**Hand-over after the visit to a crop-spraying contractor**

They spray fields too wet or too small for a tractor, and want an electric spraying quadcopter to work in pairs with a pickup. We would build 1,200 a year. It is a mid-priced product: cost matters, but lost spraying days matter more.

What they need:

- Carries 40 L (40 kg) of spray mix. Empty mass 45 kg with batteries, take-off never above 96 kg.
- Nine minutes in the air at full load. Total thrust at least 1.5 times the take-off weight, for gusts.
- Sprays up to 8 L/min over a 10 m swath. The operator sets droplet size from the controls, without changing parts.
- Runs at 66.6 V nominal, to suit their chargers. Batteries are swapped by hand in the field. A battery fault must leave it able to hover long enough to land.
- Follows rows and ground height by itself.
- Rotors turning, it fits a 3.4 m square landing mat. Packed, it takes no more than 1.4 by 1.4 m of the pickup's bed and 1.1 m of height. One person packs it without tools; two carry it empty.
- At least 250 mm free under the tank, for stubble. A hard landing at full load counts as 3 g, shared by the legs.
- Lives in pesticide mist, dust and 45 °C heat, and is washed down daily.

About us: we are a metal and plastics shop that assembles its own machines. We have no laminating shop, so carbon comes in only as stock we can buy. Large moulds are hard to pay back at this volume.

# The design

**Lifting 96 kg from a 3.4 m mat**

Hover at the limit takes 96 × 9.81 / 4 = 235 N from each of four rotors. For gusts I take 400 N each, 1.7 times the weight in all.

The brief names four rotors; I check whether more would serve better. They would survive a motor failure, but they cost disc area. On the 3.4 m mat, with about 115 mm between tips, four rotors can be 1.64 m across and six only about 1.07 m. Six then have about 0.64 of the area, and need about a quarter more hover power. With nine minutes to fly, I stay with four. A stopped rotor then brings the aircraft down, and whether you will have that is still open. The flight controller must at least hold it inside a mapped boundary, at most 5 m above the ground and at no more than 7 m/s, and cut the other three rotors within 0.3 s when one stops; the model shows neither rule yet. In that time their 1,200 N can add 1,200 / 52 × 0.3 = 7 m/s to an empty aircraft. It then comes down within about 18 m, and may slide some 15 m more. The boundary therefore lies 40 m from roads and houses, and the crew keeps 40 m outside it while the rotors turn. Rotors that are cut still push while they run down: with about 0.06 kg·m² against 21 N·m, their thrust takes some 0.3 s to halve, and the sum above leaves that out. The cut-off is to be tested on a tether, and the 40 m must grow by what the run-down adds. A broken blade can fly farther than that, which is one more reason for the whirl stand below.

I put the motors 1,100 mm from the centre and the blade tips 711 mm from each motor's axis. That makes about 3.0 m overall. The ideal hover power is then 235 N × 7.8 m/s = 1.8 kW a rotor. With real losses I expect about 170 A at 66.6 V, or 11.3 kW.

Each motor leans 6 degrees sideways. At hover that gives 235 × sin 6° × 1.1 m = 27 N·m of yaw moment a rotor, added to about 13 N·m of drag torque.

**Packing it onto its own legs**

The arms must fold. The obvious way is sideways along the body. But with the joint 549 mm out and the motor 551 mm beyond it, each front pod would reach 163 mm past the middle, on the same line as the rear arm coming the other way. They would clash. So the arms fold down, 88.7 degrees, and a TPU clip on each pod snaps onto the leg. Packed size is about 1.2 m by 0.94 m high, with the blades folded too.

The fold pin lies 35 mm under the arm's axis, so thrust closes the joint. At full thrust the moment is 400 × 0.551 = 220 N·m. If the faces press 28 mm over the axis, the pin pulls 220 / 0.063 = 3.5 kN, or 35 MPa in double shear on 8 mm.

The latch on top therefore carries only droop and landing. A lever with a cam draws an eye bolt through two disc springs to 500 N. A standing arm of about 4.8 kg asks up to 4.8 × 9.81 × 0.55 / 0.076 = 340 N. A 3 g landing asks 1 kN; the springs then go flat and let the joint part by about 0.2 mm at the bolt. The cam's contact is narrow and hard-pressed, so lever and pins are hardened 420 stainless.

The arm is a bought carbon tube, 50 by 46 mm. It sees 400 × 489 / 3,480 = 56 MPa where it leaves its sleeve. The inboard tube is 42 by 2 mm 6061-T6. Where it leaves the frame it sees 400 × 748 / 2,400 = 125 MPa, against a yield of about 275.

**A box between the arms**

Two 2 mm aluminium decks stand 100 mm apart on channel rails, with a socket at each corner. At full thrust a socket loads each deck with 400 × 0.88 / 0.1 = 3.5 kN, through two 6 mm dowels. Carbon decks would be lighter, but we would have to buy the sheet in at a much higher price; this choice shows in the mass. A moulded body shell would need a large tool and still need metal at the arms.

Rails and sockets are 6063 extrusions, sawn and jig-drilled: cheap dies, and no welding to distort the corners.

The tank hangs in the middle, so the balance hardly moves as it empties. One 13 kg battery would be awkward to lift in and would leave no reserve. Two of 6.5 kg plug into wells at the ends, and balance each other. Each gives 225 A at peak, above the 170 A of hover.

**Rotor, motor and blade**

At 45 rpm/V a motor gives 60 / (2π × 45) = 0.21 N·m per ampere, so 110 A makes 23 N·m. I estimate 13 N·m at 1,730 rpm in hover and, since the plastic blades twist flatter at speed, 21 N·m at 2,400 rpm for 400 N. That allows direct drive: no belt or gear to wear in the mist. Two 6003 bearings, 40 mm between centres, carry the 17 mm shaft, and a shoulder over the lower one takes the thrust.

At 4,800 of each hand a year, blades pay for injection moulds. They are one-piece PA6-GF30. At 2,400 rpm a blade pulls about 0.236 kg × 0.29 m × 251² = 4.3 kN. Its deep neck is slotted into ribs so that it moulds without thick lumps. Sections full at mid-span and nose-heavy toward the tip are there to hold off flutter; I estimate its start near 2,900 rpm. That needs a whirl stand before any flight.

The motor controller is potted in a finned die-cast case under the motor. Ribs in the rotor cap draw air through the pod's floor, along the fins and through the motor.

**Getting 8 L/min onto the crop**

Pressure nozzles tie droplet size to flow. A spinning disc sets it by speed, so I hang one atomiser under each rear motor. At 4 L/min and 8,100 rpm an 88 mm disc needs 0.067 kg/s × 848 rad/s × 0.044² = 0.11 N·m, which is its motor's rating and leaves nothing for the shaft seal. So the spray board holds it to 7,000 rpm there: the liquid takes 0.067 × 733 × 0.044² = 0.095 N·m, which leaves the seal 0.015 N·m. The limit rises evenly to 12,000 rpm at 1.5 L/min, and stays there below that. At full flow the finest droplets are therefore out of reach.

Two bought diaphragm pumps, 5 L/min each, sit in a recess behind the tank. The tank is rotationally moulded HDPE: a hollow shape of this size with a modest tool. The covers are vacuum-formed ASA for the same reason.

**Legs**

Each side is one bent 32 by 1.5 mm tube. At 3 g a leg takes 96 × 29.4 / 4 = 706 N, at most 152 mm outside its clamp on level ground: 107 N·m / 1,047 mm³ = 102 MPa, against about 200 for 6063-T6. Landing 3 g on one leg alone would bend it.

**Leads, assembly and service**

Power and signal leads run inside the arms, and in the rear ones a hose too. Folding draws out about 35 × 1.55 = 54 mm on the tube's axis, so slack lies between the decks. Behind the fold a slit rubber plug grips the leads.

Assembly starts on the lower deck: corners, rails, busbars, upper deck, battery wells, belly cover, skids. The tank slides in from the right. Avionics and top cover follow, then the arms are pinned on, latched and plugged in, and their pods are shut. For service, four screws open a pod, and two release an atomiser's housing.

Radar, two-antenna satellite receiver, radio, cameras, flow meter and level switches are bought.

**Check against the brief**

- 40 L: met; about 50 L to the brim by estimate.
- Empty mass 45 kg: missed. The pieces add up to about 52 kg, part of the excess in aluminium decks and fittings. The two decks weigh only about 2 kg, so carbon ones would save less than 1 kg, and no cheap change saves 7 kg: will you take it at 52 kg, carried with its batteries out?
- Take-off 96 kg: 52 + 40 = 92 kg with 40 L aboard, to be weighed complete with the raised skids. Filled to the brim it would be too heavy, at 52 + 50 = 102 kg. So a second level switch sits in the tank's rear wall, 586 mm above the ground, where the tank holds about 41 L by estimate, and the flight controller bars the start when it is wet. It has to act between 40 L and what that weighing leaves, now 96 − 52 = 44 L, which is about 18 mm of level; a weighed fill must show that it does. Each degree that the aircraft leans shifts it by up to 0.6 L, so the tank is to be filled on level ground, and the switch tried on sloping ground.
- Nine minutes: to be flown. Hover at 11.3 kW and up to 0.4 kW for spraying take 11.7 kW × 0.15 h = 1,755 Wh, 88% of the packs' 1,998 Wh.
- Thrust 1.5 times the weight: 1.7 by estimate; to be tested with the blades.
- 8 L/min: the pumps are rated for 2 × 5 L/min; to be tested through the hoses and valves. 10 m swath: to be tested.
- Small fields: missed beside roads and houses. The flight boundary leaves a strip of at least 40 − 5 = 35 m unsprayed there, and the smallest fields may lie wholly within it. Can the contractor spray those strips another way? If not, the boundary must shrink, which takes an aircraft that stays up when a rotor stops.
- Droplet size from the controls: set by the discs' speed, but at full flow the finest droplets are out of reach. Does the contractor need them there? That would take stronger disc motors. The seal's friction is still to be measured; if it is above 0.015 N·m, the spray board's speed limits must come down.
- 66.6 V and hand-swapped batteries: met. Landing on one battery: its 225 A peak covers the 170 A of hover; to be tested.
- Rows and ground height: equipment fitted; to be tested.
- Landing mat: met, about 3.0 m. Packed size: met, about 1.2 m and 0.94 m high.
- Packing by one person without tools: met for the arms, of about 4.8 kg each, which a hand lever frees and a clip holds. Nothing on the aircraft stops the rotors from turning with their blades folded, so four loose foam blocks must be added to the kit: each pushes onto an arm tube and takes that arm's two blades in a slot.
- Two people to carry: missed with the batteries in, at 52 / 2 = 26 kg each against the 25 kg reference mass of ISO 11228-1. It must be carried with them out, at about 20 kg each.
- Under the tank: 318 mm under the tank itself, but missed near the sides, where the two struts that brace it come down to about 200 mm at the skids, and the skids' own middle to 192 − 16 = 176 mm. The middle of each skid must rise until strut and tube clear 250 mm. Its top, at 250 + 32 = 282 mm, then leaves no room for the tank, which slides in 36 mm low, at 318 − 36 = 282 mm, so the skids must go on after it, from the sides; their bends and strength have to be worked out anew.
- 3 g landing: met for the legs as drawn when shared, at 102 MPa against about 200; the raised skids need a sum of their own. The arm latches are to be tested.
- Mist, heat and washing: to be tested. The motors breathe outside air, which is the weak point: the orders for stators and bearings must call for coated windings and sealed bearings, which the model doesn't name.
- Cost: not costed.

The model that follows doesn't have the raised skids, the foam blocks, the flight controller's two rules or the motors' coatings and seals yet. They hold up its release, as do the open tests, the blades' whirl stand first; the questions of mass, of a stopped rotor, of the unsprayed strips and of the finest droplets are yours to settle.

design.py (build123d, millimetres) builds the pieces and their assembly, and ends with product, the parts list, where each made piece names the folder of its shop programs. Its other words: bodies: what moves as one, the first standing still; joins: how the copies of a body hold; joints: a tree, each at 0 in the pose drawn; stops: copies that meet at the end of a range; followers: pushed along until they touch; cables: drawn only; order: each copy with the way it comes from, and how far; show: about six seconds of the product at work; limbs: a latch, tab or flap that bends as part of its piece; carries: the load of its use; yearly: how many are made in a year; spec: the ratings, loads, sizes and flows of such a product; drives: what moves each axis; tools: tool points with their payload; balances: it walks, flies, swims or balances. Part 1 of 5:

FILE: design.py
"""Spraying quadcopter: four arms that fold down onto the legs, two plug-in batteries, a 40 L tank and two rotary atomisers.
X points forward. Along an arm, X points outward from the aircraft's centre and Z = 0 is the tube's axis."""
import functools
import math
from collections import namedtuple

from build123d import *


# Arms, in the order front right, front left, rear left, rear right
CORNERS = ("front right", "front left", "rear left", "rear right")
AZIMUTHS, HANDS = (-45, 45, 135, 225), (1, -1, 1, -1)  # hand 1 turns anticlockwise, seen from above
ARM_Z, MOTOR_R, FOLD_R = 722, 1100, 549
ARM_ROLL = 6  # each motor leans away from the centre line: more yaw, and its clip meets the leg
HUB_ANGLES, BLADE_SWINGS = (66, -83, 72, 60), ((1, 3), (0, 0), (19, -18), (4, -6))
ROOT_D, ROOT_WALL, ROOT_START, ROOT_LENGTH = 42, 2, 200, 345
TUBE_D, TUBE_WALL, TUBE_START, TUBE_LENGTH = 50, 2, 553, 480
ROOT_SEAT, ROOT_SEAT_LENGTH, SLIP = 41.8, 93, 0.04  # the root tube's end is turned, and the arm tube ground, to slip into their sleeves
CLAMP_X, CLAMP_D, CLAMP_T = 572, TUBE_D - 2 * TUBE_WALL + 0.5, 5
LANES = {"plus": (-5, 1, 7), "minus": (5, 1, 7), "bus": (0, 10, 4), "lead": (-5, -10, 5), "valve": (-10, -6, 2.5), "hose": (3, -10, 8)}  # y, z, diameter
SEAL_SLIT = 0.6  # from each lead's hole to the edge of a rubber seal
CLEAR = {3: 3.4, 4: 4.5, 5: 5.5, 6: 6.6, 8: 9}  # clearance holes
PITCH = {3: 0.5, 4: 0.7, 5: 0.8, 6: 1, 8: 1.25}
CLINCH_HOLE = {3: 4.2, 4: 5.4, 6: 8.7}  # for self-clinching nuts

# Corner socket
SOCKET_START, SOCKET_LENGTH, SOCKET_W, SOCKET_H, SOCKET_CORNER = 186, 166, 88, 100, 6
SOCKET_WALL, SOCKET_RING, PAD_W, PAD_H, PAD_SCREW_Y = 1.7, 2.2, 12, 8, 33
DECK_SCREW_X, LOCATOR_X, LOCATOR_D, CAP_SCREW_X = (14, 50), 32, 5, (99, 131)
DOWEL_D, DOWEL_LENGTH, DOWELS = 6, 10, [(LOCATOR_X, y) for y in (-PAD_SCREW_Y, PAD_SCREW_Y)]  # they place each socket on the decks and take its shear
LEG_CAP_X, LEG_CAP_LENGTH, LEG_CAP_W, LEG_CAP_T, LEG_CAP_GAP = 88, 54, 80, 7, 1
COLLAR_X, COLLAR_LENGTH, COLLAR_RIM = 70, 12, 8
BOOT_LENGTH, BOOT_TIP, BOOT_WALL, BOOT_GRIP = 32, 56, 3, ROOT_D - 2.5

# Frame: two decks on channel rails
DECK_T, DECK_X, DECK_SIDE, DECK_END_Y, DECK_DIAGONAL = 2, 413, 205, 126, 247
DECK_LOW, DECK_HIGH = ARM_Z - SOCKET_H / 2, ARM_Z + SOCKET_H / 2
DECK_TOP = DECK_HIGH + DECK_T
RAIL_LENGTH, RAIL_W, RAIL_WEB, RAIL_FLANGE, RAIL_SCREW_X, RAIL_SCREW_Y = 190, 15, 1.5, 4, (-75, 0, 75), 9
END_RAIL_WEB, END_RIB_T, END_RIB_H = 2, 8, 20
RAIL_PORT_X, RAIL_PORT_D, RAIL_HOLES, RAIL_HOLE_D = (-66, -22, 22, 66), 25, [(x, z) for x in (-44, 0, 44) for z in (-27, 27)], 30
RING_Y, BAY_RAIL_X, BAY_RAIL_Y, END_RAIL_X = 190, 290, 125, 411
DECK_POSTS = [(0, -102), (0, 102)]  # they keep the upper deck from buckling under full thrust
FEED_PORT = (222, 0, 34, 130)  # slot for the leads from the bows: x, y, length, width
HOSE_PORT = (-128, 0, 24, 90)
FEED_PORTS = [FEED_PORT, (-FEED_PORT[0], *FEED_PORT[1:])]
UPPER_WINDOWS = FEED_PORTS + [(-128, 0, 56, 96)] + [(x, y, 56, 46) for x in (-62, 62) for y in (-142, 142)]
LOWER_WINDOWS = FEED_PORTS + [HOSE_PORT, (0, 0, 60, 130), (122, 0, 80, 100)] + [(0, y, 110, 50) for y in (-136, 136)]
DECK_PORTS, DECK_PORT_D, KEY_HOLE = [(x, y) for x in (-54, 54) for y in (-70, 70)], 35, 10

# Batteries and their bays
BATTERY_X, BATTERY_L, BATTERY_W, BATTERY_H, BATTERY_TOP = 319, 110, 190, 317, 936
BAY_WALL, BAY_PLAY, BAY_DRAFT, BAY_RIB, BAY_FLANGE_Y = 1.8, 0.5, 0.6, 7, 124
BAY_FLOOR = BATTERY_TOP - BATTERY_H - BAY_RIB
BAY_H = DECK_TOP + BAY_WALL - BAY_FLOOR
BAY_POST_X, BAY_POST_Y, PLUG_L, PLUG_W, PLUG_H, PLUG_SCREW_Y, PLUG_POLE_Y, PLUG_TAIL = 20, 78, 26, 70, 18, 43, 18, 8
KEY_Y, KEY_H, KEY_REACH, PLUG_PLAY = 50, 50, 5, 1  # two ribs on one wall let the battery in one way only; the plug's contacts float
CHUTE_L, CHUTE_W, CHUTE_LIP, CHUTE_GAP = BATTERY_L + 4.4, BATTERY_W + 8, 4, 2.5  # inside at its lip, which stands over the roof
LATCH_Z, LATCH_D = 130, 16  # the battery's sprung latch pins, over the bay's floor

# Covers: rows are (z, rear x, front x, half width, corner cut)
WAIST_Z, WAIST_H, WAIST_GAP, WAIST_T, COVER_WALL, COVER_EDGE, COVER_BLEND = 700, 16, 3, 2.5, 1.7, 22, 2
TOP_POST, BELLY_POST, BAY_POST = 95, 18, 115  # standoffs
ROOF_Z = DECK_TOP + TOP_POST + COVER_WALL
TRAY_Z = DECK_LOW - DECK_T - BELLY_POST - COVER_WALL
KEEL_Z = BAY_FLOOR - BAY_WALL - BAY_POST - COVER_WALL
END_X, END_Y, SIDE_Y, DIAGONAL_R = 427, 138, 220, 254  # the outline at the waist
SPINE_ROWS = [(660, -429, 429, 140, 0), (785, -423, 423, 134, 0), (ROOF_Z, -390, 390, 129, 0)]
FLANK_ROWS = [(690, 221, 254.5, 12), (800, 206, 249, 12)]  # z, half width, to the diagonal face, corner radius
DOME_ROWS = [FLANK_ROWS[1], (822, 195, 233, 40), (842, 176, 205, 66), (857, 150, 170, 80), (867, 112, 124, 70)]
DOME_WALL = 1.15  # the sheet is drawn less over the domes than down the walls
BOW_LEAN, BOW_TAPER, BOW_TOP, BOW_STEP_Z = 5.5, 6.5, 740, 546  # the end wall and the sides draw in from the waist, in degrees
CHIN_X, CHIN_STEP, CHIN_FRONT, CHIN_BACK, BOW_ROOT_X = 341, (385, 533), 379, 314, 150
TRAY_ROWS = [(BOW_TOP + 20, -226, 226, 226, 87), (TRAY_Z, -214, 214, 214, 75)]
TOP_POSTS = [(x, y) for x in (-222, 222) for y in (-80, 80)]
BELLY_POSTS = [(x, y) for x in (-40, 40) for y in (-196, 196)]
NOTCH_W, NOTCH_H, HEAD_WINDOW = 91, 106, (192, 352)
HANDLE_Z, HANDLE_Y, HANDLE_X, HANDLE_REACH, HANDLE_BAR, HANDLE_H, HANDLE_WALL, HANDLE_FOOT_D = 750, 80, 426, 66, 22, 26, 3, 21
BUTTON_Z, BUTTON_HOLE, BUTTON_DEPTH, CAMERA_Z, CAMERA_SCREW_Y, RADAR_SCREW_Y = 657, 22, 18, 590, 24, 30

# Tank and pumps
TANK_WALL, TANK_EDGE, TANK_BLEND, TANK_SLANT, SUMP_Z, POCKET_Z = 3, 42, 4, 1.4, 348, 318
BOSS_D, BOSS_HEAD, BOSS_HOLE, SHIM_T = 18, 3, 12, 2  # welded bosses; the shims are picked to suit each tank's width
TANK_TOP = DECK_LOW - DECK_T - 6.5
HANGER_LENGTH, HANGER_T, HANGER_X, HANGER_Z = 170, 2, 62, 642
TANK_ROWS = [(SUMP_Z, -58, 46, 72, 12), (418, -150, 192, 222, 44), (478, -212, 242, 341, 74), (592, -194, 207, 336, 66), (HANGER_Z - 13, -166, 166, 302, 56)]
RECESS_EDGE, TURRET_BLEND, POCKET_BLEND = 14, 14, 8
HEAD_ROWS = [(600, -92, 92, 168, 0), (TANK_TOP, -88, 88, 164, 0)]
HEAD_EDGE = 12
OUTLET_X, OUTLET_Z, OUTLET_HOLE = -100, 342, 19
POCKET_ROWS = [(430, OUTLET_X, -56, 64, 0), (POCKET_Z, OUTLET_X, -60, 52, 0)]
RECESS_X, RECESS_Y, RECESS_FLARE = -110, 142, 16
FILLER_Y, FILLER_D, FILLER_Z, FILLER_MOUTH, DRAIN_D, DRAIN_Z, DRAIN_MOUTH = -280, 100, 680, 74, 60, 330, 44
NECK_H, FILLER_PITCH, DRAIN_PITCH, NECK_SPIGOT, NECK_NOSE = SUMP_Z - DRAIN_Z, 8, 6, 3, 1  # buttress threads S100 x 8 and S60 x 6
LID_WALL, LID_RUN_OUT, GASKET_T, FILLER_SKIRT, DRAIN_SKIRT = 2.5, 3.5, 2, 18, 16
PUMP_X, PUMP_Y, PUMP_Z, PUMP_SPIGOT, PUMP_OUTLET, PUMP_PLUG = -200, 70, 436, 20, (-158, 44, 508), (-166, 114, 402)
PUMP_L, PUMP_H, PUMP_SHIFT, PUMP_HEAD, PUMP_END, PUMP_EARS = 96, 102, 12, 64, 102, [(76, 504), (114, 430)]  # its ears' y and z
METER_X, METER_Y, METER_Z, METER_EAR, METER_REACH = -128, 22, 596, 48, 28
PUMP_LEAD_Y, PORT_SEAL_LAP, PORT_SEAL_T, SKIRT_LAP, SKIRT_T = 38, 5, 5, 7, 2
LEVEL_Y, LEVEL_Z, LEVEL_REACH, LEVEL_LEAD_Y = 28, 354, 18, -10  # the switch that tells when the tank is empty
FULL_Y, FULL_Z, FULL_LEAD_Y = 95, 586, 10  # the switch that bars a start with more than about 41 L
HOSE_D, HOSE_BORE, HOSE_TAIL, HOSE_LAP, MANIFOLD_DROP, ELBOW_LEG = 17, 13, 13.7, 18, 42, 40

# Landing gear
SKID_D, SKID_WALL, STUB_R, KNEE_XY = 32, 1.5, 271, 272
SKID_BEND = 72  # the tightest that this tube bends
FOOT_Y, FOOT_OUT, FOOT_IN, ARCH_X, ARCH_Y, ARCH_Z = 332, 440, 237, 128, 322, 192
RIVET_HEAD, RIVET_HOLE = 1.5, 9
STRUT_BORE, STRUT_WASHER = 8, 1.6  # wide holes let the yoke find the sump's height
STRUT_D, STRUT_WALL, STRUT_FLAT, STRUT_HOLE, STRUT_SLOPE, STRUT_VENT = 18, 1.5, 24, 11, 26, 3
YOKE_T, YOKE_D, YOKE_BORE, YOKE_EAR_W, YOKE_EAR, YOKE_BEND, YOKE_SCREW_Y = 3, 97, 77, 30, 34, 4, 49
YOKE_Z = SUMP_Z - BOSS_HEAD  # its top lies on two bosses in the sump's floor, clear of the drain cap

# Fold joint, about the point where its sleeves meet
SLEEVE_D, INNER_LENGTH, OUTER_LENGTH, SLEEVE_LIP, SLEEVE_FILLET = 56, 94, 62, 4, 4.5
PIN_Z, PIN_D, KNUCKLE_R, KEEL_W, TONGUE_W, FORK_GAP, RELIEF = -35, 8, 9, 30, 16, 18.2, 16
CREST_W, POST_LENGTH, POST_TOP, KEEPER_LENGTH = 22, 16, 49, 17
EAR_Z, EAR_BOTTOM, INNER_EAR, OUTER_EAR, EAR_LENGTH, EAR_PITCH = -33, -39, -56, 48, 28, 14
SLIT, SLIT_SAW, INNER_SLIT, OUTER_SLIT = 2, 63, (-52, -50.5), (42, -54.5)  # where the saw's centre stops
INNER_PIN_X, OUTER_PIN_X = -36, 30  # spring pins that clock each sleeve on its tube
ROD_Z, ROD_LENGTH, EYE_X, EYE_D, EYE_W, CROSS_X, CROSS_FLAT = 41, 45, 7, 12, 6, -23, 3.5
ROD_SLOT, EYE_SLOT = (ROD_Z + 0.25, 5.5, POST_LENGTH + 0.6), (ROD_Z - 5, EYE_W + 0.2, EYE_X + EYE_D / 2 + 0.3)  # height of its round floor's centre, width, depth
LEVER_X, LEVER_Z, LEVER_TILT, ROD_SPRING = -10, 42.5, 8, 0.7  # the pins that the lever's cam bears on; each disc spring as pressed
LEVER_T, LEVER_BEND, LEVER_GAP, LEVER_TOP, LEVER_LENGTH, LEVER_WEB_END = 1.5, 2.3, 22.6, 11.5, 74, -13
CAM_DWELL, CAM_END, CAM_LOW, TOE_R, TOE_W = 15, 55, 8.4, 16.5, 5
CROSS_D, CROSS_HEAD, CLIP_GROOVE, GROOVE_W, LEVER_PIN = 10, 13, 8, 1.1, 5
CATCH_X, CATCH_LENGTH, CATCH_BASE = -86, 12, 1.5
FINGER_IN, FINGER_T, FINGER_ROOT, FINGER_TOP, FINGER_RANGE = LEVER_GAP / 2 + LEVER_T + 0.1, 1.3, 5.3, 17.4, 5
FOLD_RANGE, LEVER_RANGE, ROD_RANGE, BLADE_LEAD, BLADE_LAG = 88.7, 50, 114, 150, 115

# Motor pod, about the rotor's axis
MOUNT_START, MOUNT_END, MOUNT_RING_END, MOUNT_W, MOUNT_LOW, MOUNT_TOP = -125, 66, -67, 80, 32, 36
MOUNT_FLANGE_T, MOUNT_FLANGE_LOW, MOUNT_PIN_X = 3.5, 17, -96
MOUNT_EAR_W, MOUNT_EAR_BOTTOM, MOUNT_CLAMP_X, MOUNT_HOLE, MOTOR_BOLT_CIRCLE = 22, -40, (-112, -88), 30, 64
SADDLE_W, SADDLE_T, SADDLE_SCREWS = 72, 8, [(x, y) for x in (-117, -75) for y in (-30, 30)]
AIR_HOLES = [(x, 0, 20) for x in (-32, 32)] + [(0, y, 14) for y in (-28.5, 28.5)]  # x, y, diameter, between the carrier's spokes
AIR_SLOTS, AIR_SLOT_PITCH, AIR_SLOT_X, AIR_SLOT_LENGTH, AIR_SLOT_W = 6, 8, 4, 46, 4  # in the pod's floor
LAMP_X, LAMP_Z, LAMP_D = -118, 52, 16
POD_WALL, POD_X, POD_TOP, POD_FLOOR, POD_EDGE, NECK_START, NECK_Y, NECK_DRAFT = 2, 4, 53, -47, 6, -146, 47, 4
POD_UPPER = [(85, 0), (84, 36), (75, POD_TOP)]  # radius, z
POD_LOWER = [(85, 0), (84, -12), (68, POD_FLOOR)]
FACET_Y, FACET_SLOPE = 32, 27  # the floor is cut back to each side from here, at this angle
LAMP_BLOCK = [(40, -62), (72, -96)]  # z and x of its sloping back
KEEL_ROWS = [(-12, -144, -20, 45, 0), (-45, -131, -20, 23, 0)]
CLAMP_BOSS = [(-30, -128, -82, 21, 0), (-53, -119, -89, 17, 0)]
POD_SCREWS = [(x, y) for x in (-59, 59) for y in (-29, 29)]
SEAT_X, SEAT_Y, SEAT_PITCH, POD_HOSE, POD_VALVE_LEAD, PHASE_Y = 6, 54, 52, (42, 21), (60, 0), -55
BULKHEAD_D, BULKHEAD_Z, BULKHEAD_REACH = 16, -31, 20  # the hose's elbow in the pod's floor
CLIP_X, CLIP_Z, CLIP_T, CLIP_WALL, CLIP_MOUTH, CLIP_SCREW_Y, FLANGE_T, FLANGE_W = -35, -88, 18, 7, 24, 25, 4, 18
ESC_L, ESC_W, ESC_T, PAD_T, ESC_PAD_W = 96, 114, 1.6, 0.3, 76
ESC_SCREWS = [(x, y) for x in (-43, 43) for y in (-33, 33)]
CASE_FACE, CASE_RIM, CASE_WALL, CASE_PLAY, CASE_RELIEF, POTTING_LEVEL = 11, 3, 2, 0.7, 2.5, 3.5  # the controller's case
FINS, FIN_PITCH, FIN_T, FIN_TOP, CASE_SCREWS = 12, 6, 1.8, 28, [(x, y) for x in (-57, 57) for y in (-15, 15)]
STALK_LEAN, STALK_LENGTH, STALK_ROOT, STALK_FLARE, STALK_TIP, STALK_WALL, ANTENNA_Z = 4, 192, 35, 3.5, 19, 2, 12

# Motor, in heights over the arm's axis
BELL_D, BELL_LOW, BELL_TOP, CAN_BORE, CAN_SEAT, CAN_TOP, SPIGOT_LOW = 148, 55, 103, 143, 145.4, 97, 92
STATOR_D, STATOR_BORE, STATOR_LOW, STATOR_TOP, STATOR_SLOTS, AIR_GAP = 136, 92, 62, 86, 36, 0.6
MAGNET_LOW, MAGNET_TOP = STATOR_LOW - 1, STATOR_TOP + 1
CARRIER_D, CARRIER_RIM_BORE, CARRIER_FOOT, CARRIER_HUB, CARRIER_BORE, CARRIER_STEP = 96, 86, 78, 42, 31, 59
SHAFT_D, BEARING_D, BEARING_W, BEARING_RING, LOW_BEARING, WAVE_H = 17, 35, 10, 22.8, MOUNT_TOP, 1.7  # 6003; the motor plate shuts the lower one in its seat
SPIGOT_D, SPIGOT_H, RETAINER_T, CAP_WEB, CAP_RIBS = 24, 4, 3, 3, 6
CAP_SLOTS, CAP_SLOT_W, CAP_SLOT_R, CAP_SLOT_LOW = 12, 18, 60, 98.5

# Hub and blades
PIVOT_X, HUB_W, HUB_T, BRIDGE_W, BRIDGE_T, BUSH_D = 45, 42, 8, 30, 5, 12
HUB_SCREWS = [(x, y) for x in (-23, 23) for y in (-13, 13)]
ROOT_R, ROOT_T, THRUST_D, THRUST_T, SPRING_GAP = 19, 18, 36, 1, 1
HUB_TOP = BELL_TOP + HUB_T
BLADE_Z = HUB_TOP + THRUST_T + ROOT_T / 2
BUSH_LENGTH = ROOT_T + 2 * THRUST_T + SPRING_GAP
BLADE_ROWS = [  # span from the pivot, leading edge ahead of it, chord, height of the leading edge, pitch angle, thickness, the power by which the tail thins
    (0, 17, 34, 0, 0, 17.5, 0.45), (35, 16.5, 37, 1, 5, 15, 0.82), (62, 21, 53, 4, 14, 9, 1.1), (100, 29, 87, 9, 19, 6.1, 1.5), (150, 33, 90, 11, 18.5, 6.3, 2.1),
    (230, 33, 83, 10, 16.5, 5.9, 1.5), (330, 31, 72, 6, 14.5, 5.9, 0.8), (440, 27, 59, 0, 13, 6.1, 1.2), (540, 20, 46, -10, 11.5, 5.6, 3),
    (610, 10, 33, -20, 10.5, 2.5, 3), (648, -2, 20, -28, 9.5, 1.4, 3), (666, -14, 8, -33, 9.5, 1.1, 3)]  # full at mid-span and nose-heavy toward the tip, which balances it against flutter
NOSE_POWER, TAIL_T = 0.45, 0.6  # a thick nose and a thin tail
NECK_SPAN = 100  # the neck leaves the eye as an oval nearly as deep, and turns into the aerofoil over this length
ROOT_WALL_T, ROOT_WEB, ROOT_LAND, LAND_LOW, LAND_W = 3.8, 4, 3, 0.6, 8  # the eye is cored from both faces; the gate lies on the land
NECK_FLUTES, FLUTE_W, FLUTE_FLOOR = [((8.5, 10), (88, 13)), ((10, 3.5), (90, 5)), ((10, -3.5), (86, -3)), ((8.5, -10), (78, -11))], 2.8, 4  # narrow slots from above, which leave five deep ribs on a floor

# Atomiser, about the top of its housing
ATOMISER_Y, ATOMISER_Z, ATOMISER_D, ATOMISER_FOOT_D, ATOMISER_H, ATOMISER_WALL = 80, -196, 62, 64, 80, 2.5
PARTITION_Z, PARTITION_T, SPINNER_D, SPINNER_SCREWS, SEAL_D, SEAL_H, SPINDLE_D, SPINDLE_FLATS = -58, 3, 35, [(0, -12.5), (0, 12.5)], 12, 4, 6, 4.5
CHANNEL_X, CHANNEL_TOP, NIPPLE_THREAD, NIPPLE_H, VALVE_X, VALVE_Z, VALVE_LEAD = 23.2, -45, 7, 14, 43, -66, (-8, -42)  # the lead's y and z in the wall
PORT_THREAD, VALVE_SEAT_X, VALVE_SEAT_D, VALVE_SEAT_LENGTH, JET_D, JET_X = 16, 20, 6, 5, 4, 12
DISC_D, DISC_HUB_Z, DISC_HUB_T, DISC_LOW, DISC_VANES = 88, -78, 3, -91, 24
STEM_D, STEM_WALL, STEM_BEND, SOCKET_DEPTH, STEM_SCREW, LID_SCREW = 25, 1.5, 60, 22, 25, 16.5
STEM_PORT_Z, STEM_PORT_D, DROP_HOSE_D = -122, 14, 6  # the hose and the valve's lead loop down from the pod, and go on inside the stem
CAP_T, CAP_SKIRT, CAP_CONE, ATOMISER_FILLET = 3, 11, 14, 1
FOOT_W, FOOT_IN_Y, FOOT_OUT_Y, FOOT_H, KNOB_D, KNOB_H, KNOB_NECK, KNOB_LOBES = 35, 17, 22, 40, 32, 22, 14, 7
SKIRT_WALL, SKIRT_SCREW_Z, SKIRT_PILOT, MOTOR_H, MOTOR_SOCKET = 2.7, -6, 2.3, 34, 6  # the cap comes off, and the motor's lead unplugs under it

# Electrics
BUS_X, BUS_LENGTH, BUS_W, BUS_T, BUS_POST_Y, BUS_POST, BUS_TERMINALS = 45, 196, 16, 5, 86, 20, (-63, -42, -21, 0, 21, 42, 63)
BOARD_T, PILOT_L, PILOT_W, PILOT_POST, PILOT_SCREWS = 1.6, 76, 84, 15, [(x, y) for x in (-31, 31) for y in (-35, 35)]
SPRAY_X, SPRAY_L, SPRAY_W, SPRAY_POST, SPRAY_SCREWS = -128, 84, 130, 10, [(x, y) for x in (-36, 36) for y in (-59, 59)]
MODULE_X, MODULE_Y, MODULE_EAR, MODULE_PLUG_X, MODULE_PLUG_Z = 128, 48, 38, 36, 14
RECEIVER_PLUGS, RADIO_PLUGS = (-18, 10, 20), (-20, -10, 18)
PUCK_Y, PUCK_D, PUCK_H, PUCK_SCREW_X, PUCK_PLUG = 148, 48, 36, 14, 32  # two satellite antennas, whose phases give the heading
FUSED_LUG, FUSE_REACH = 4, 44
ESC_PORTS = {"plus": (-37, 9), "minus": (-37, -7), "U": (-15, 29), "V": (8, 29), "W": (31, 29), "bus": (28, -47.5), "lamp": (40, -41.5), "thermistor": (40, -51)}
POWER_SOCKET_H, POWER_LEAD_H, POWER_PLUG_L, PHASE_SOCKET_H, PHASE_LEAD_H, PHASE_PLUG_L, SEALED_PLUG_TOP = 13, 21, 18, 18, 29, 9, 10
SPRAY_PORTS = {"supply": (33, 43), "left pump": (35, 24), "right pump": (35, -24), "meter": (35, -42), "avionics": (35, 0), "rear left": (6, 58), "rear right": (6, -58),
               "level": (-35, -42), "full": (-18, 0)}  # the last is on its underside, over the deck's window
PILOT_PORTS = {"front right": (14, -37), "front left": (14, 37), "rear left": (-14, 37), "rear right": (-14, -37), "supply": (-33, 0), "receiver": (33, 9), "radio": (33, -7),
               "radar": (-25, 0), "front battery": (33, 23), "rear battery": (-33, -23), "button": (-33, 22)}
PLUG_TOP = 5  # where a lead leaves its plug, over the board

UP, DOWN = (0, 0, 1), (0, 0, -1)
STANDING = (Align.CENTER, Align.CENTER, Align.MIN)
Bore = namedtuple("Bore", "at along d depth tap ream sink blind", defaults=(False, False, 0, False))


def sin(degrees):
    return math.sin(math.radians(degrees))


def cos(degrees):
    return math.cos(math.radians(degrees))


def tan(degrees):
    return math.tan(math.radians(degrees))


def spot(place, point=(0, 0, 0)):
    """A point of a placed piece, in the frame that it is placed in."""
    return tuple((place * Pos(*point)).position)


def way(place, direction):
    return tuple(Vector(spot(place, direction)) - place.position)


def seat(point, along=DOWN):
    """The place of a screw whose head bears at point and whose shank runs along."""
    return Location(Plane(point, z_dir=-Vector(along)))


def peg(point, along, d, length, end_d=None):
    """A cylinder or cone from point."""
    plane = Plane(point, z_dir=along)
    return Solid.make_cone(d / 2, end_d / 2, length, plane) if end_d else Solid.make_cylinder(d / 2, length, plane)


def drill(bores):
    """Cuts bores into the part that is being built; each starts 2 outside its face."""
    add([peg(Vector(b.at) - Vector(b.along) * 2, b.along, b.d, b.depth + 2) for b in bores], mode=Mode.SUBTRACT)
    for b in (b for b in bores if b.blind):  # the drill runs on past a thread, and ends in its point
        d, depth = (b.d - PITCH[b.d], b.depth + 3 * PITCH[b.d]) if b.tap else (b.d, b.depth)
        add(seat(b.at, b.along) * turned([(0, 0), (d / 2, 0), (d / 2, -depth), (0, -depth - 0.3 * d)]), mode=Mode.SUBTRACT)
    if sinks := [peg(b.at, b.along, b.sink, (b.sink - b.d + 1) / 2, b.d - 1) for b in bores if b.sink]:
        add(sinks, mode=Mode.SUBTRACT)


def turned(outline):
    """A piece of revolution about Z, from its (radius, z) outline; a third size rounds that corner."""
    with BuildPart() as piece:
        with BuildSketch(Plane.XZ) as section:
            Polygon(*[corner[:2] for corner in outline], align=None)
            for r, z, radius in (corner for corner in outline if len(corner) > 2):
                fillet(section.vertices().sort_by_distance((r, z, 0))[0], radius)
        revolve(axis=Axis.Z)
    return piece.part


def ring(bore, d, height, z=0):
    return turned([(bore / 2, z), (d / 2, z), (d / 2, z + height), (bore / 2, z + height)])


def faceted(rows, edge, wall=0, slant=1):
    """A body lofted flat from row to row, with all edges rounded; with wall, the room inside it. A corner cut is slant times as long as wide."""
    def outline(z, x0, x1, y, cut):
        half = [(x0, y - cut), (x0 + slant * cut, y), (x1 - slant * cut, y), (x1, y - cut)] if cut else [(x0, y), (x1, y)]
        return Wire.make_polygon([(px, py, z) for px, py in half] + [(px, -py, z) for px, py in half[::-1]])
    core = hull = Solid.make_loft([outline(*row) for row in rows], ruled=True)
    for face in hull.faces():
        core = core.split(Plane(face.center(), z_dir=face.normal_at()).offset(-edge), Keep.BOTTOM)
    return core.clean().offset_3d([], edge - wall, kind=Kind.ARC)


def slab(z0, z1):
    return Solid.make_box(2000, 2000, z1 - z0, Plane((-1000, -1000, z0)))


# The places of the main assemblies
SIDES = [Location(), Rot(Z=180)]
QUARTERS = [Pos(0, 0, ARM_Z) * Rot(Z=a) for a in AZIMUTHS]
SOCKETS = [q * Pos(SOCKET_START, 0, 0) for q in QUARTERS]
ARMS = [q * Rot(X=hand * ARM_ROLL) for q, hand in zip(QUARTERS, HANDS)]
FOLDS = [arm * Pos(FOLD_R, 0, 0) for arm in ARMS]
PODS = [arm * Pos(MOTOR_R, 0, 0) for arm in ARMS]
ROTORS = [pod * Rot(Z=angle) for pod, angle in zip(PODS, HUB_ANGLES)]
PIVOTS = [rotor * side * Pos(PIVOT_X, 0, 0) for rotor in ROTORS for side in SIDES]
BLADES = [pivot * Pos(0, 0, BLADE_Z) * Rot(Z=swing) for pivot, swing in zip(PIVOTS, sum(BLADE_SWINGS, ()))]
SEATS = [pod * Pos(SEAT_X, 0, 0) * Rot(Z=90 - 90 * hand) for pod, hand in zip(PODS, HANDS)]
FACET = Pos(0, SEAT_Y, POD_FLOOR + (SEAT_Y - FACET_Y) * tan(FACET_SLOPE)) * Rot(X=FACET_SLOPE)  # on a pod's sloping side; Y runs up it
FACETS = [place * FACET for place in SEATS]
ATOMISERS = [pod * Pos(SEAT_X, hand * ATOMISER_Y, ATOMISER_Z) for pod, hand in zip(PODS[2:], HANDS[2:])]
ESC = Pos(0, 0, CASE_FACE - PAD_T) * Rot(X=180)
LEVER = Pos(CROSS_X, 0, ROD_Z) * Rot(Y=-LEVER_TILT)
RAILS = [Rot(Z=a) * Pos(0, -RING_Y, ARM_Z) for a in (0, 90, 180, 270)] + [
    side * Pos(BAY_RAIL_X, 0, ARM_Z) * flip * Pos(0, -BAY_RAIL_Y, 0) for side in SIDES for flip in SIDES]
END_RAILS = [side * Pos(END_RAIL_X, 0, ARM_Z) * Rot(Z=90) for side in SIDES]
BAYS = [side * Pos(BATTERY_X, 0, BAY_FLOOR) for side in SIDES]


# Frame
@functools.cache
def socket_section():
    """A box round the root tube's ring, webbed to four screw pads, with the leg's seat underneath."""
    web_y, web_z, leg = PAD_SCREW_Y - PAD_W / 2 + 2, SOCKET_H / 2 - PAD_H + 3, (0, -SOCKET_H / 2)
    with BuildSketch() as voids:
        RectangleRounded(SOCKET_W - 2 * SOCKET_WALL, SOCKET_H - 2 * SOCKET_WALL, SOCKET_CORNER - SOCKET_WALL)
        Circle(ROOT_D / 2 + SOCKET_RING, mode=Mode.SUBTRACT)
        for angle in (1, -1):
            Rectangle(2 * math.hypot(web_y, web_z), SOCKET_WALL, rotation=angle * math.degrees(math.atan2(web_z, web_y)), mode=Mode.SUBTRACT)
        with GridLocations(2 * PAD_SCREW_Y, SOCKET_H, 2, 2):
            Rectangle(PAD_W, 2 * PAD_H, mode=Mode.SUBTRACT)
        with Locations(leg):
            Circle(SKID_D / 2 + SOCKET_RING, mode=Mode.SUBTRACT)
            Rectangle(SOCKET_WALL, SOCKET_H, mode=Mode.SUBTRACT)
    with BuildSketch() as section:
        RectangleRounded(SOCKET_W, SOCKET_H, SOCKET_CORNER)
        add(voids.sketch, mode=Mode.SUBTRACT)
        Circle(ROOT_D / 2 + 0.1, mode=Mode.SUBTRACT)
        with Locations(leg):
            Circle(SKID_D / 2, mode=Mode.SUBTRACT)
    return section.sketch


SOCKET_DECK_SCREWS = [(x, y) for x in DECK_SCREW_X for y in (-PAD_SCREW_Y, PAD_SCREW_Y)]
LEG_CAP_SCREWS = [(x, y) for x in CAP_SCREW_X for y in (-PAD_SCREW_Y, PAD_SCREW_Y)]
SOCKET_BORES = [Bore((x, y, SOCKET_H / 2), DOWN, 6, PAD_H, tap=True) for x, y in SOCKET_DECK_SCREWS] + [
    Bore((x, y, -SOCKET_H / 2), UP, 6, PAD_H, tap=True) for x, y in SOCKET_DECK_SCREWS + LEG_CAP_SCREWS] + [
    Bore((LOCATOR_X, 0, SOCKET_H / 2), DOWN, 12, 4), Bore((LOCATOR_X, 0, ROOT_D / 2 + SOCKET_RING), DOWN, LOCATOR_D, 4)] + [
    Bore((x, y, side * SOCKET_H / 2), (0, 0, -side), DOWEL_D, PAD_H + 1) for x, y in DOWELS for side in (1, -1)]


def make_corner_socket():
    with BuildPart() as socket:
        extrude(Plane.YZ * socket_section(), SOCKET_LENGTH, dir=(1, 0, 0))
        drill(SOCKET_BORES)
    return socket.part


ROOT_BORES = [Bore(spot(Rot(X=roll), (x - ROOT_START, 0, ROOT_D / 2)), way(Rot(X=roll), DOWN), LOCATOR_D, 4)
              for x, rolls in ((SOCKET_START + LOCATOR_X, (0, 180)), (FOLD_R + INNER_PIN_X, (ARM_ROLL, 180 - ARM_ROLL))) for roll in rolls]
ROOT_END = [((ROOT_SEAT - SLIP) / 2 - 0.4, ROOT_LENGTH), ((ROOT_SEAT - SLIP) / 2, ROOT_LENGTH - 0.8), ((ROOT_SEAT - SLIP) / 2, ROOT_LENGTH - ROOT_SEAT_LENGTH), (ROOT_D / 2, ROOT_LENGTH - ROOT_SEAT_LENGTH - 1)]


def make_root_tube():
    """Its pin holes set the motor's lean; for the other hand it is turned over."""
    with BuildPart() as tube:
        with BuildSketch():
            Polygon((0, ROOT_D / 2 - ROOT_WALL), (ROOT_LENGTH, ROOT_D / 2 - ROOT_WALL), *[(x, r) for r, x in ROOT_END], (0, ROOT_D / 2), align=None)
        revolve(axis=Axis.X)
        drill(ROOT_BORES)
    return tube.part


def leg_cap_section():
    with BuildSketch() as section:
        Circle(SKID_D / 2 + 5)
        Rectangle(LEG_CAP_W, 2 * (LEG_CAP_GAP + LEG_CAP_T))
        split(bisect_by=Plane.XZ.offset(LEG_CAP_GAP))
        fillet(section.vertices().group_by(Axis.Y)[0], 3)
        Circle(SKID_D / 2, mode=Mode.SUBTRACT)
    return section.sketch


LEG_CAP_BORES = [Bore((x - LEG_CAP_X, y, -LEG_CAP_GAP), DOWN, CLEAR[6], LEG_CAP_T) for x, y in LEG_CAP_SCREWS]


def make_leg_cap():
    with BuildPart() as cap:
        extrude(Plane.YZ * leg_cap_section(), LEG_CAP_LENGTH, dir=(1, 0, 0))
        drill(LEG_CAP_BORES)
    return cap.part


def make_socket_collar():
    with BuildPart() as collar:
        with BuildSketch():
            RectangleRounded(SOCKET_W + 2 * COLLAR_RIM, SOCKET_H + 2 * COLLAR_RIM, SOCKET_CORNER + COLLAR_RIM)
        extrude(amount=COLLAR_LENGTH)
        fillet(collar.edges().group_by(Axis.Z)[-1], 3)
        with BuildSketch():
            RectangleRounded(SOCKET_W, SOCKET_H, SOCKET_CORNER)
        extrude(amount=COLLAR_LENGTH, mode=Mode.SUBTRACT)
    return collar.part


def boot_taper(wall, start):
    with BuildPart() as taper:
        with BuildSketch(Plane.XY.offset(start)):
            with Locations((0, 8)):
                RectangleRounded(SOCKET_W - 2 - 1.4 * wall, SOCKET_H - 19 - 1.4 * wall, 14 - wall)
        with BuildSketch(Plane.XY.offset(BOOT_LENGTH - wall)):
            RectangleRounded(BOOT_TIP - wall, BOOT_TIP - wall, 24 - wall)
        loft()
    return taper.part


def make_socket_boot():
    """Closes the socket's end and tapers onto the root tube; the leg passes under it."""
    with BuildPart() as boot:
        with BuildSketch():
            RectangleRounded(SOCKET_W, SOCKET_H, SOCKET_CORNER)
            with Locations((0, -SOCKET_H / 2)):
                Circle(SKID_D / 2 + 0.5, mode=Mode.SUBTRACT)
        extrude(amount=BOOT_WALL)
        add(boot_taper(0, BOOT_WALL))
        add(boot_taper(BOOT_WALL + 1, 0), mode=Mode.SUBTRACT)
        Cylinder(BOOT_GRIP / 2, 3 * BOOT_LENGTH, mode=Mode.SUBTRACT)
    return boot.part


def rail_section(web=RAIL_WEB):
    with BuildSketch() as section:
        Rectangle(RAIL_W, SOCKET_H, align=(Align.MIN, Align.CENTER))
        with Locations((web, 0)):
            RectangleRounded(2 * RAIL_W, SOCKET_H - 2 * RAIL_FLANGE, 2, align=(Align.MIN, Align.CENTER), mode=Mode.SUBTRACT)
    return section.sketch


def end_rail_section():
    """Its rib takes the handle's screws, and spreads their load along the web."""
    with BuildSketch() as section:
        add(rail_section(END_RAIL_WEB))
        with Locations((0, HANDLE_Z - ARM_Z)):
            Rectangle(END_RIB_T, END_RIB_H, align=(Align.MIN, Align.CENTER))
        fillet(section.vertices().filter_by(lambda v: v.X > 0 and abs(v.Y - HANDLE_Z + ARM_Z) < END_RIB_H / 2 + 1), 2)
    return section.sketch


RAIL_TAPS = [Bore((x, RAIL_SCREW_Y, side * SOCKET_H / 2), (0, 0, -side), 4, RAIL_FLANGE, tap=True) for x in RAIL_SCREW_X for side in (1, -1)]
RAIL_BORES = RAIL_TAPS + [Bore((x, 0, 0), (0, 1, 0), RAIL_PORT_D, RAIL_WEB) for x in RAIL_PORT_X] + [Bore((x, 0, z), (0, 1, 0), RAIL_HOLE_D, RAIL_WEB) for x, z in RAIL_HOLES]
END_RAIL_BORES = RAIL_TAPS + [Bore((x, 0, HANDLE_Z - ARM_Z), (0, 1, 0), 6, END_RIB_T, tap=True) for x in (-HANDLE_Y, HANDLE_Y)]


def rail(section, bores):
    with BuildPart() as part:
        extrude(Plane.YZ * section, RAIL_LENGTH / 2, both=True)
        drill(bores)
    return part.part


def make_frame_rail():
    return rail(rail_section(), RAIL_BORES)


def make_end_rail():
    return rail(end_rail_section(), END_RAIL_BORES)


RAIL_SCREWS = [spot(place, (x, RAIL_SCREW_Y, 0))[:2] for place in RAILS + END_RAILS for x in RAIL_SCREW_X]
BAY_SCREWS = [(BAY_RAIL_X + x - BATTERY_X, side * (BAY_RAIL_Y - RAIL_SCREW_Y)) for x in RAIL_SCREW_X[1:] for side in (1, -1)]
CORNER_SCREWS = [spot(socket, (x, y, 0))[:2] for socket in SOCKETS for x, y in SOCKET_DECK_SCREWS]
BUS_POSTS = [(x, y) for x in (BUS_X, -BUS_X) for y in (-BUS_POST_Y, BUS_POST_Y)]
SPRAY_POSTS = [(SPRAY_X + x, y) for x, y in SPRAY_SCREWS]
MODULE_SCREWS = [(MODULE_X + x, y) for y in (MODULE_Y, -MODULE_Y) for x in (-MODULE_EAR, MODULE_EAR)]
PUCK_SCREWS = [(x, y) for y in (PUCK_Y, -PUCK_Y) for x in (-PUCK_SCREW_X, PUCK_SCREW_X)]
UPPER_NUTS = TOP_POSTS + MODULE_SCREWS + PILOT_SCREWS
DOWEL_BORES = [Bore((*spot(socket, (x, y, 0))[:2], DECK_T), DOWN, DOWEL_D + 0.1, DECK_T) for socket in SOCKETS for x, y in DOWELS]
LOWER_DECK_BORES = DOWEL_BORES + [Bore((x, y, DECK_T), DOWN, CLINCH_HOLE[4], DECK_T) for x, y in BELLY_POSTS]
UPPER_DECK_BORES = DOWEL_BORES + [Bore((x, y, DECK_T), DOWN, CLINCH_HOLE[d], DECK_T) for d, places in ((4, UPPER_NUTS), (3, SPRAY_POSTS)) for x, y in places]
TERMINAL_WAYS = [(x, y) for x in (BUS_X, -BUS_X) for y in BUS_TERMINALS[1:-1]]  # for the key; the outer terminals lie under the ports


def deck_outline(upper):
    reach = DECK_DIAGONAL * math.sqrt(2)
    quarter = [(DECK_X, DECK_END_Y), (DECK_SIDE, DECK_END_Y), (DECK_SIDE, reach - DECK_SIDE), (reach - DECK_SIDE, DECK_SIDE)]
    half = quarter + [(-x, y) for x, y in quarter[::-1]]
    with BuildSketch() as deck:
        Polygon(*half, *[(-x, -y) for x, y in half], align=None)
        fillet(deck.vertices(), 10)
        with Locations((BATTERY_X, 0), (-BATTERY_X, 0)):
            RectangleRounded(BATTERY_L + 11, BATTERY_W + 11, 14, mode=Mode.SUBTRACT)
        holes = [(CLEAR[4], RAIL_SCREWS + DECK_POSTS), (CLEAR[6], CORNER_SCREWS)]
        holes += [(CLEAR[4], PUCK_SCREWS), (KEY_HOLE, TERMINAL_WAYS), (DECK_PORT_D, DECK_PORTS)] if upper else [(CLEAR[6], BUS_POSTS)]
        for d, places in holes:
            with Locations(*places):
                Circle(d / 2, mode=Mode.SUBTRACT)
        for x, y, length, width in UPPER_WINDOWS if upper else LOWER_WINDOWS:
            with Locations((x, y)):
                RectangleRounded(length, width, 10, mode=Mode.SUBTRACT)
    return deck.sketch


def make_lower_deck():
    with BuildPart() as deck:
        extrude(deck_outline(False), DECK_T, dir=UP)
        drill(LOWER_DECK_BORES)
    return deck.part


def make_upper_deck():
    with BuildPart() as deck:
        extrude(deck_outline(True), DECK_T, dir=UP)
        drill(UPPER_DECK_BORES)
    return deck.part


BAY_LATCH_Y = BATTERY_W / 2 + BAY_PLAY + LATCH_Z * tan(BAY_DRAFT)

BAY_BORES = [Bore((0, side * (BAY_LATCH_Y + BAY_WALL), LATCH_Z), (0, -side, 0), LATCH_D, 3) for side in (1, -1)]


def tub(grow, z):
    with BuildPart() as form:
        with BuildSketch(Plane.XY.offset(z)):
            RectangleRounded(BATTERY_L + 2 * grow, BATTERY_W + 2 * grow, 10 + grow)
        extrude(amount=BAY_H - z, taper=-BAY_DRAFT)
        fillet(form.edges().group_by(Axis.Z)[0], 1.5 + grow)
    return form.part


@functools.cache
def battery_bay_moulding():
    with BuildPart() as bay:
        add(tub(BAY_PLAY + BAY_WALL, -BAY_WALL))
        with BuildSketch(Plane.XY.offset(BAY_H)):
            RectangleRounded(BATTERY_L + 16, 2 * BAY_FLANGE_Y, 8)
        extrude(amount=-BAY_WALL)
        fillet(bay.faces().filter_by(Plane.XY).sort_by(Axis.Z)[-2].inner_wires()[0].edges(), BAY_WALL / 2)
        add(tub(BAY_PLAY, 0), mode=Mode.SUBTRACT)
        with BuildSketch():  # the battery stands on two ribs
            with GridLocations(70, 1, 2, 1):
                SlotOverall(BATTERY_W - 20, 1.6, rotation=90)
        extrude(amount=BAY_RIB, taper=1)
        fillet(bay.edges(Select.LAST).group_by(Axis.Z)[0], BAY_WALL / 2)
        with BuildSketch():
            with Locations((BATTERY_L / 2 - KEY_REACH + 0.5, 0)), GridLocations(1, 2 * KEY_Y, 1, 2):
                Rectangle(KEY_REACH + 1.6, 2.2, align=(Align.MIN, Align.CENTER))
        extrude(amount=KEY_H, taper=0.5)
        drill([Bore((x, y, BAY_H), DOWN, CLEAR[4], BAY_WALL) for x, y in BAY_SCREWS])
        drill([Bore((x, side * y, 0), DOWN, d, BAY_WALL) for x, y, d in ((BAY_POST_X, BAY_POST_Y, CLEAR[4]), (0, PLUG_SCREW_Y, CLEAR[4]), (0, PLUG_POLE_Y, 14)) for side in (1, -1)])
        drill([Bore((0, 0, 0), DOWN, 10, BAY_WALL)] + [Bore((x, y, 0), DOWN, 6, BAY_WALL) for x in (-20, 20) for y in (-62, 62)])  # the signal pins, and drains
    return bay.part


def make_battery_bay():
    with BuildPart() as bay:
        add(battery_bay_moulding())
        drill(BAY_BORES)
    return bay.part


CHUTE_H = ROOF_Z + CHUTE_LIP - BAY_FLOOR - BAY_H


def chute_form(wall):
    with BuildPart() as form:
        with BuildSketch(Plane.XY.offset(CHUTE_H)):
            RectangleRounded(CHUTE_L + 2 * wall, CHUTE_W + 2 * wall, 11 + wall)
        extrude(amount=-CHUTE_H, taper=-BAY_DRAFT)
    return form.part


def make_battery_chute():
    """Bedded on the bay's flange, it carries the well up through the roof, so that water runs past the electronics"""
    with BuildPart() as chute:
        with BuildSketch():
            RectangleRounded(BATTERY_L + 16, 2 * BAY_FLANGE_Y, 8)
            with Locations(*BAY_SCREWS):
                Circle(CLEAR[4] / 2, mode=Mode.SUBTRACT)
        extrude(amount=BAY_WALL)
        add(chute_form(BAY_WALL))
        fillet(chute.faces().filter_by(Plane.XY).sort_by(Axis.Z)[1].inner_wires().sort_by(SortBy.LENGTH)[-1].edges(), BAY_WALL / 2)
        add(chute_form(0), mode=Mode.SUBTRACT)
    return chute.part


def round_chute(out):
    with BuildSketch() as outline:
        RectangleRounded(CHUTE_L + 2 * (BAY_WALL + out), CHUTE_W + 2 * (BAY_WALL + out), 11 + BAY_WALL + out)
    return outline.sketch


# Covers
def octagon(z, half, diagonal, corner):
    flat = diagonal * math.sqrt(2) - half
    points = [(half, flat), (flat, half), (-flat, half), (-half, flat)]
    with BuildSketch(Plane.XY.offset(z)) as outline:
        Polygon(*points, *[(-x, -y) for x, y in points], align=None)
        fillet(outline.vertices(), corner)
    return outline.sketch.wire()


@functools.cache
def top_form(wall=0):
    """The spine over both batteries, and the domed flanks over the avionics."""
    def inset(rows, thick):
        steps = [[thick * math.hypot(1, (a[k] - b[k]) / (b[0] - a[0])) for k in (1, 2)] for a, b in zip(rows[:1] + rows, rows[1:] + rows[-1:])]
        return [octagon(z, half - side, diagonal - slant, corner - wall) for (z, half, diagonal, corner), (side, slant) in zip(rows, steps)]
    flank = inset(FLANK_ROWS, wall)
    with BuildPart() as form:
        add(Solid.make_loft(flank))
        add(Solid.make_loft(flank[1:] + inset(DOME_ROWS, DOME_WALL * wall)[1:]))
        add(faceted(SPINE_ROWS, COVER_EDGE, wall))
    return form.part


def bow_x(z):
    return END_X - (WAIST_Z - z) * tan(BOW_LEAN)


def bow_form(wall):
    """Its sides run flush down into the chin, which stands back from the end wall by a step."""
    corners = [((bow_x(BOW_STEP_Z), BOW_STEP_Z), COVER_EDGE + 1), (CHIN_STEP, 8), ((CHIN_FRONT, KEEL_Z), COVER_EDGE + 1), ((CHIN_BACK, KEEL_Z), COVER_EDGE + 4)]
    root = (BOW_ROOT_X - (BOW_TOP - TRAY_Z) * (CHIN_BACK - BOW_ROOT_X) / (TRAY_Z - KEEL_Z), BOW_TOP)
    with BuildPart() as bow:
        with BuildSketch(Plane.XZ) as side:
            Polygon(root, *[corner for corner, _ in corners[::-1]], (bow_x(BOW_TOP), BOW_TOP), align=None)
            for corner, radius in corners:
                fillet(side.vertices().sort_by_distance((*corner, 0))[0], radius)
            if wall:
                offset(amount=-wall, kind=Kind.INTERSECTION)
        extrude(amount=SIDE_Y, both=True)
        for sign in (1, -1):
            split(bisect_by=Plane((0, sign * END_Y, WAIST_Z), z_dir=(0, sign, -tan(BOW_TAPER))).offset(-wall), keep=Keep.BOTTOM)
        fillet(bow.edges().filter_by(lambda e: abs(e.center().Y) > 1 and e.center().Z < BOW_TOP - 5), COVER_EDGE - wall)
    return bow.part


@functools.cache
def belly_form(wall=0):
    """A tray under the frame, and at each end a bow round the battery bay."""
    with BuildPart() as form:
        add(faceted(TRAY_ROWS, 12, wall))
        for side in SIDES:
            add(side * bow_form(wall))
            if not wall:
                fillet(form.edges(Select.NEW).filter_by(lambda e: e.center().Z < WAIST_Z), COVER_BLEND)
    return form.part


def socket_notches():
    return [quarter * Solid.make_box(60, NOTCH_W, NOTCH_H, Plane((DIAGONAL_R - 30, -NOTCH_W / 2, -NOTCH_H / 2))) for quarter in QUARTERS]


TOP_BORES = [Bore((x, y, ROOF_Z), DOWN, 5, 3) for x, y in TOP_POSTS] + [
    Bore((side * END_X, y, HANDLE_Z), (-side, 0, 0), HANDLE_FOOT_D + 2, 8) for side in (1, -1) for y in (-HANDLE_Y, HANDLE_Y)]


def top_windows():
    with BuildSketch() as windows:
        with Locations((BATTERY_X, 0), (-BATTERY_X, 0)):
            add(round_chute(CHUTE_GAP))
    return windows.sketch


def make_top_cover():
    with BuildPart() as cover:
        add(top_form())
        add(top_form(COVER_WALL), mode=Mode.SUBTRACT)
        add(slab(WAIST_Z + WAIST_GAP / 2, BATTERY_TOP), mode=Mode.INTERSECT)
        add(socket_notches(), mode=Mode.SUBTRACT)
        extrude(Pos(0, 0, ROOF_Z) * top_windows(), -20, mode=Mode.SUBTRACT)
        drill(TOP_BORES)
    return cover.part


def bow_face(z):
    """A place on the bow's end wall, with Z pointing out of it and X across the aircraft."""
    return Location(Plane((bow_x(z), 0, z), x_dir=(0, 1, 0), z_dir=(1, 0, -tan(BOW_LEAN))))


BUTTON = SIDES[1] * bow_face(BUTTON_Z)
CAMERAS = [side * bow_face(CAMERA_Z) for side in SIDES]
CHINS = [side * Pos(CHIN_X, 0, KEEL_Z) * Rot(X=180) * Rot(Z=90) for side in SIDES]
RADAR = CHINS[1]
BOW_POSTS = [spot(bay, (BAY_POST_X, y, 0))[:2] for bay in BAYS for y in (-BAY_POST_Y, BAY_POST_Y)]
BELLY_BORES = [Bore((x, y, z), UP, 5, 3) for z, places in ((TRAY_Z, BELLY_POSTS), (KEEL_Z, BOW_POSTS)) for x, y in places] + [
    Bore(spot(BUTTON), way(BUTTON, DOWN), BUTTON_HOLE + 0.5, 3)] + [
    Bore(spot(place, (x, 0, 0)), way(place, DOWN), CLEAR[4] if x else 10, 3)
    for places, pitch in ((CAMERAS, CAMERA_SCREW_Y), ([RADAR], RADAR_SCREW_Y)) for place in places for x in (-pitch, 0, pitch)] + [
    Bore(spot(place, (RADAR_SCREW_Y + 16, 0, 0)), UP, 8, 5) for place in CHINS]  # the last two drain the chins


def belly_windows():
    with BuildSketch() as windows:
        RectangleRounded(*HEAD_WINDOW, 16)
        with Locations(HOSE_PORT[:2]):
            RectangleRounded(*HOSE_PORT[2:], 10)
    return windows.sketch


def make_belly_cover():
    with BuildPart() as cover:
        add(belly_form())
        add(belly_form(COVER_WALL), mode=Mode.SUBTRACT)
        add(slab(0, WAIST_Z - WAIST_GAP / 2), mode=Mode.INTERSECT)
        add(socket_notches(), mode=Mode.SUBTRACT)
        extrude(Pos(0, 0, TRAY_Z) * belly_windows(), 4, both=True, mode=Mode.SUBTRACT)
        drill(BELLY_BORES)
    return cover.part


PORT_LEADS = [(0, 4), (LEVEL_LEAD_Y, 3), (FULL_LEAD_Y, 3)] + [(side * y, d) for y, d in ((METER_Y, 8), (PUMP_LEAD_Y, 4)) for side in (1, -1)]
PORT_SEAL_SIZE = [size + 2 * PORT_SEAL_LAP for size in HOSE_PORT[2:]]


def port_seal_outline():
    with BuildSketch() as outline:
        RectangleRounded(*PORT_SEAL_SIZE, 10)
        for y, d in PORT_LEADS:
            with Locations((0, y)):
                Circle(d / 2, mode=Mode.SUBTRACT)
                Rectangle(PORT_SEAL_SIZE[0], SEAL_SLIT, align=(Align.MIN, Align.CENTER), mode=Mode.SUBTRACT)
    return outline.sketch


def make_port_seal():
    """Grips both hoses and five leads where they enter the belly, and keeps the spray out; they go in through its slits"""
    with BuildPart() as seal:
        extrude(port_seal_outline(), PORT_SEAL_T, dir=UP)
    return seal.part


SEAL_SIDE, SEAL_BOW = 134, 224  # where the waist seals end at the collars
SEAL_BANDS = ((0.4, 0.4 + WAIST_T, WAIST_H), (-5, 1, WAIST_GAP + 1))  # from and to, out of the waist's outline; height


def make_bow_seal():
    """A band over the covers' rims, with a tongue between them."""
    with BuildPart() as seal:
        for inner, outer, height in SEAL_BANDS:
            with BuildSketch():
                RectangleRounded(2 * (END_X + outer), 2 * (END_Y + outer), COVER_EDGE + outer)
                RectangleRounded(2 * (END_X + inner), 2 * (END_Y + inner), COVER_EDGE + inner, mode=Mode.SUBTRACT)
            extrude(amount=height / 2, both=True)
        split(bisect_by=Plane.YZ.offset(SEAL_BOW))
    return seal.part


def side_seal_section():
    with BuildSketch() as section:
        for inner, outer, height in SEAL_BANDS:
            with Locations((inner, 0)):
                Rectangle(outer - inner, height, align=(Align.MIN, Align.CENTER))
    return section.sketch


def make_side_seal():
    with BuildPart() as seal:
        extrude(Plane.YZ * side_seal_section(), SEAL_SIDE, both=True)
    return seal.part


HANDLE_FOOT = HANDLE_X - END_RAIL_X
HANDLE_BORES = [Bore((HANDLE_REACH, y, 0), (-1, 0, 0), 11, 24) for y in (-HANDLE_Y, HANDLE_Y)]  # ways for the screws and their key


def handle_plan(wall):
    outer, inner = HANDLE_Y + HANDLE_BAR / 2 - wall, HANDLE_Y - HANDLE_BAR / 2 + wall
    far, near = HANDLE_REACH - wall, HANDLE_REACH - HANDLE_BAR + wall
    half = [(near, inner - 10), (near - 10, inner), (wall, inner), (wall, outer), (far - 18 + 0.6 * wall, outer), (far, outer - 18 + 0.6 * wall)]
    with BuildSketch() as plan:
        Polygon(*[(x, -y) for x, y in half[::-1]], *half, align=None)
        fillet(plan.vertices().filter_by(lambda v: v.X > 10), 10)
    return plan.sketch


def handle_form(*rows):
    return Solid.make_loft([Pos(0, 0, z) * handle_plan(wall).wire() for z, wall in rows], ruled=True)


def handle_pins():
    """Each foot is two tubes: the inner one bears the screw, the outer one the lift."""
    cores = (peg((0, 0, HANDLE_WALL + 2), DOWN, CLEAR[6], HANDLE_FOOT + 10, CLEAR[6] + 0.45), turned([(5.7, -HANDLE_FOOT - 5), (8.1, -HANDLE_FOOT - 5), (7.9, 0), (5.9, 0)]))
    return [Pos(0, y, 0) * Rot(Y=90) * core for y in (-HANDLE_Y, HANDLE_Y) for core in cores]


def handle_moulding():
    """A U-shaped channel, open upward, on two feet that reach the end rail."""
    top = HANDLE_H / 2
    with BuildPart() as handle:
        add(handle_form((-top, 0.25), (0, 0), (top, 0.25)))
        add([peg((-HANDLE_FOOT, y, 0), (1, 0, 0), HANDLE_FOOT_D, HANDLE_FOOT + 1) for y in (-HANDLE_Y, HANDLE_Y)])
        channel = handle_form((HANDLE_WALL - top, HANDLE_WALL + 0.2), (top, HANDLE_WALL - 0.3))
        add(channel.fillet(HANDLE_WALL / 2, channel.edges().group_by(Axis.Z)[0]), mode=Mode.SUBTRACT)
        add(handle_pins(), mode=Mode.SUBTRACT)
    return handle.part


def make_handle():
    with BuildPart() as handle:
        add(handle_moulding())
        drill(HANDLE_BORES)
    return handle.part


# Tank
@functools.cache
def tank_form(wall=0):
    """A wide belly falling to a sump; its shoulders rise round a head under the frame, and a recess behind takes the pumps."""
    flare = RECESS_Y + wall + 120 * tan(RECESS_FLARE)
    with BuildPart() as form:
        add(faceted(TANK_ROWS, TANK_EDGE, wall, TANK_SLANT))
        with BuildSketch(Plane.XY.offset(POCKET_Z)) as recess:
            Polygon((RECESS_X + wall, RECESS_Y + wall), (RECESS_X - 120, flare), (RECESS_X - 120, -flare), (RECESS_X + wall, -RECESS_Y - wall), align=None)
            fillet(recess.vertices().group_by(Axis.X)[-1], 14 + wall)
        extrude(amount=TANK_TOP - POCKET_Z, mode=Mode.SUBTRACT)
        fillet(form.edges(Select.NEW), RECESS_EDGE - wall)
        turret = peg((0, FILLER_Y, FILLER_Z - NECK_H - wall), DOWN, FILLER_D - 2 * wall, 120)
        for boss, blend in ((faceted(HEAD_ROWS, HEAD_EDGE, wall), TANK_BLEND), (faceted(POCKET_ROWS, 14, wall), POCKET_BLEND),
                            (turret.fillet(TANK_BLEND + 1 - wall, turret.edges().filter_by(GeomType.CIRCLE)), TURRET_BLEND)):
            add(boss)
            fillet(form.edges(Select.NEW), blend + wall)
    return form.part


HEAD_LEAN = (HEAD_ROWS[0][3] - HEAD_ROWS[1][3]) / (TANK_TOP - HEAD_ROWS[0][0])


def head_y(z):
    return HEAD_ROWS[0][3] - (z - HEAD_ROWS[0][0]) * HEAD_LEAN


HANGS = [Location(Plane((x, head_y(HANGER_Z), HANGER_Z), x_dir=(1, 0, 0), z_dir=(0, 1, HEAD_LEAN))) for x in (-HANGER_X, 0, HANGER_X)]  # on the head's end wall
HANGER_OFF = BOSS_HEAD + SHIM_T
HANGER_SCREWS = [(x, RING_Y - RAIL_SCREW_Y) for x in RAIL_SCREW_X]
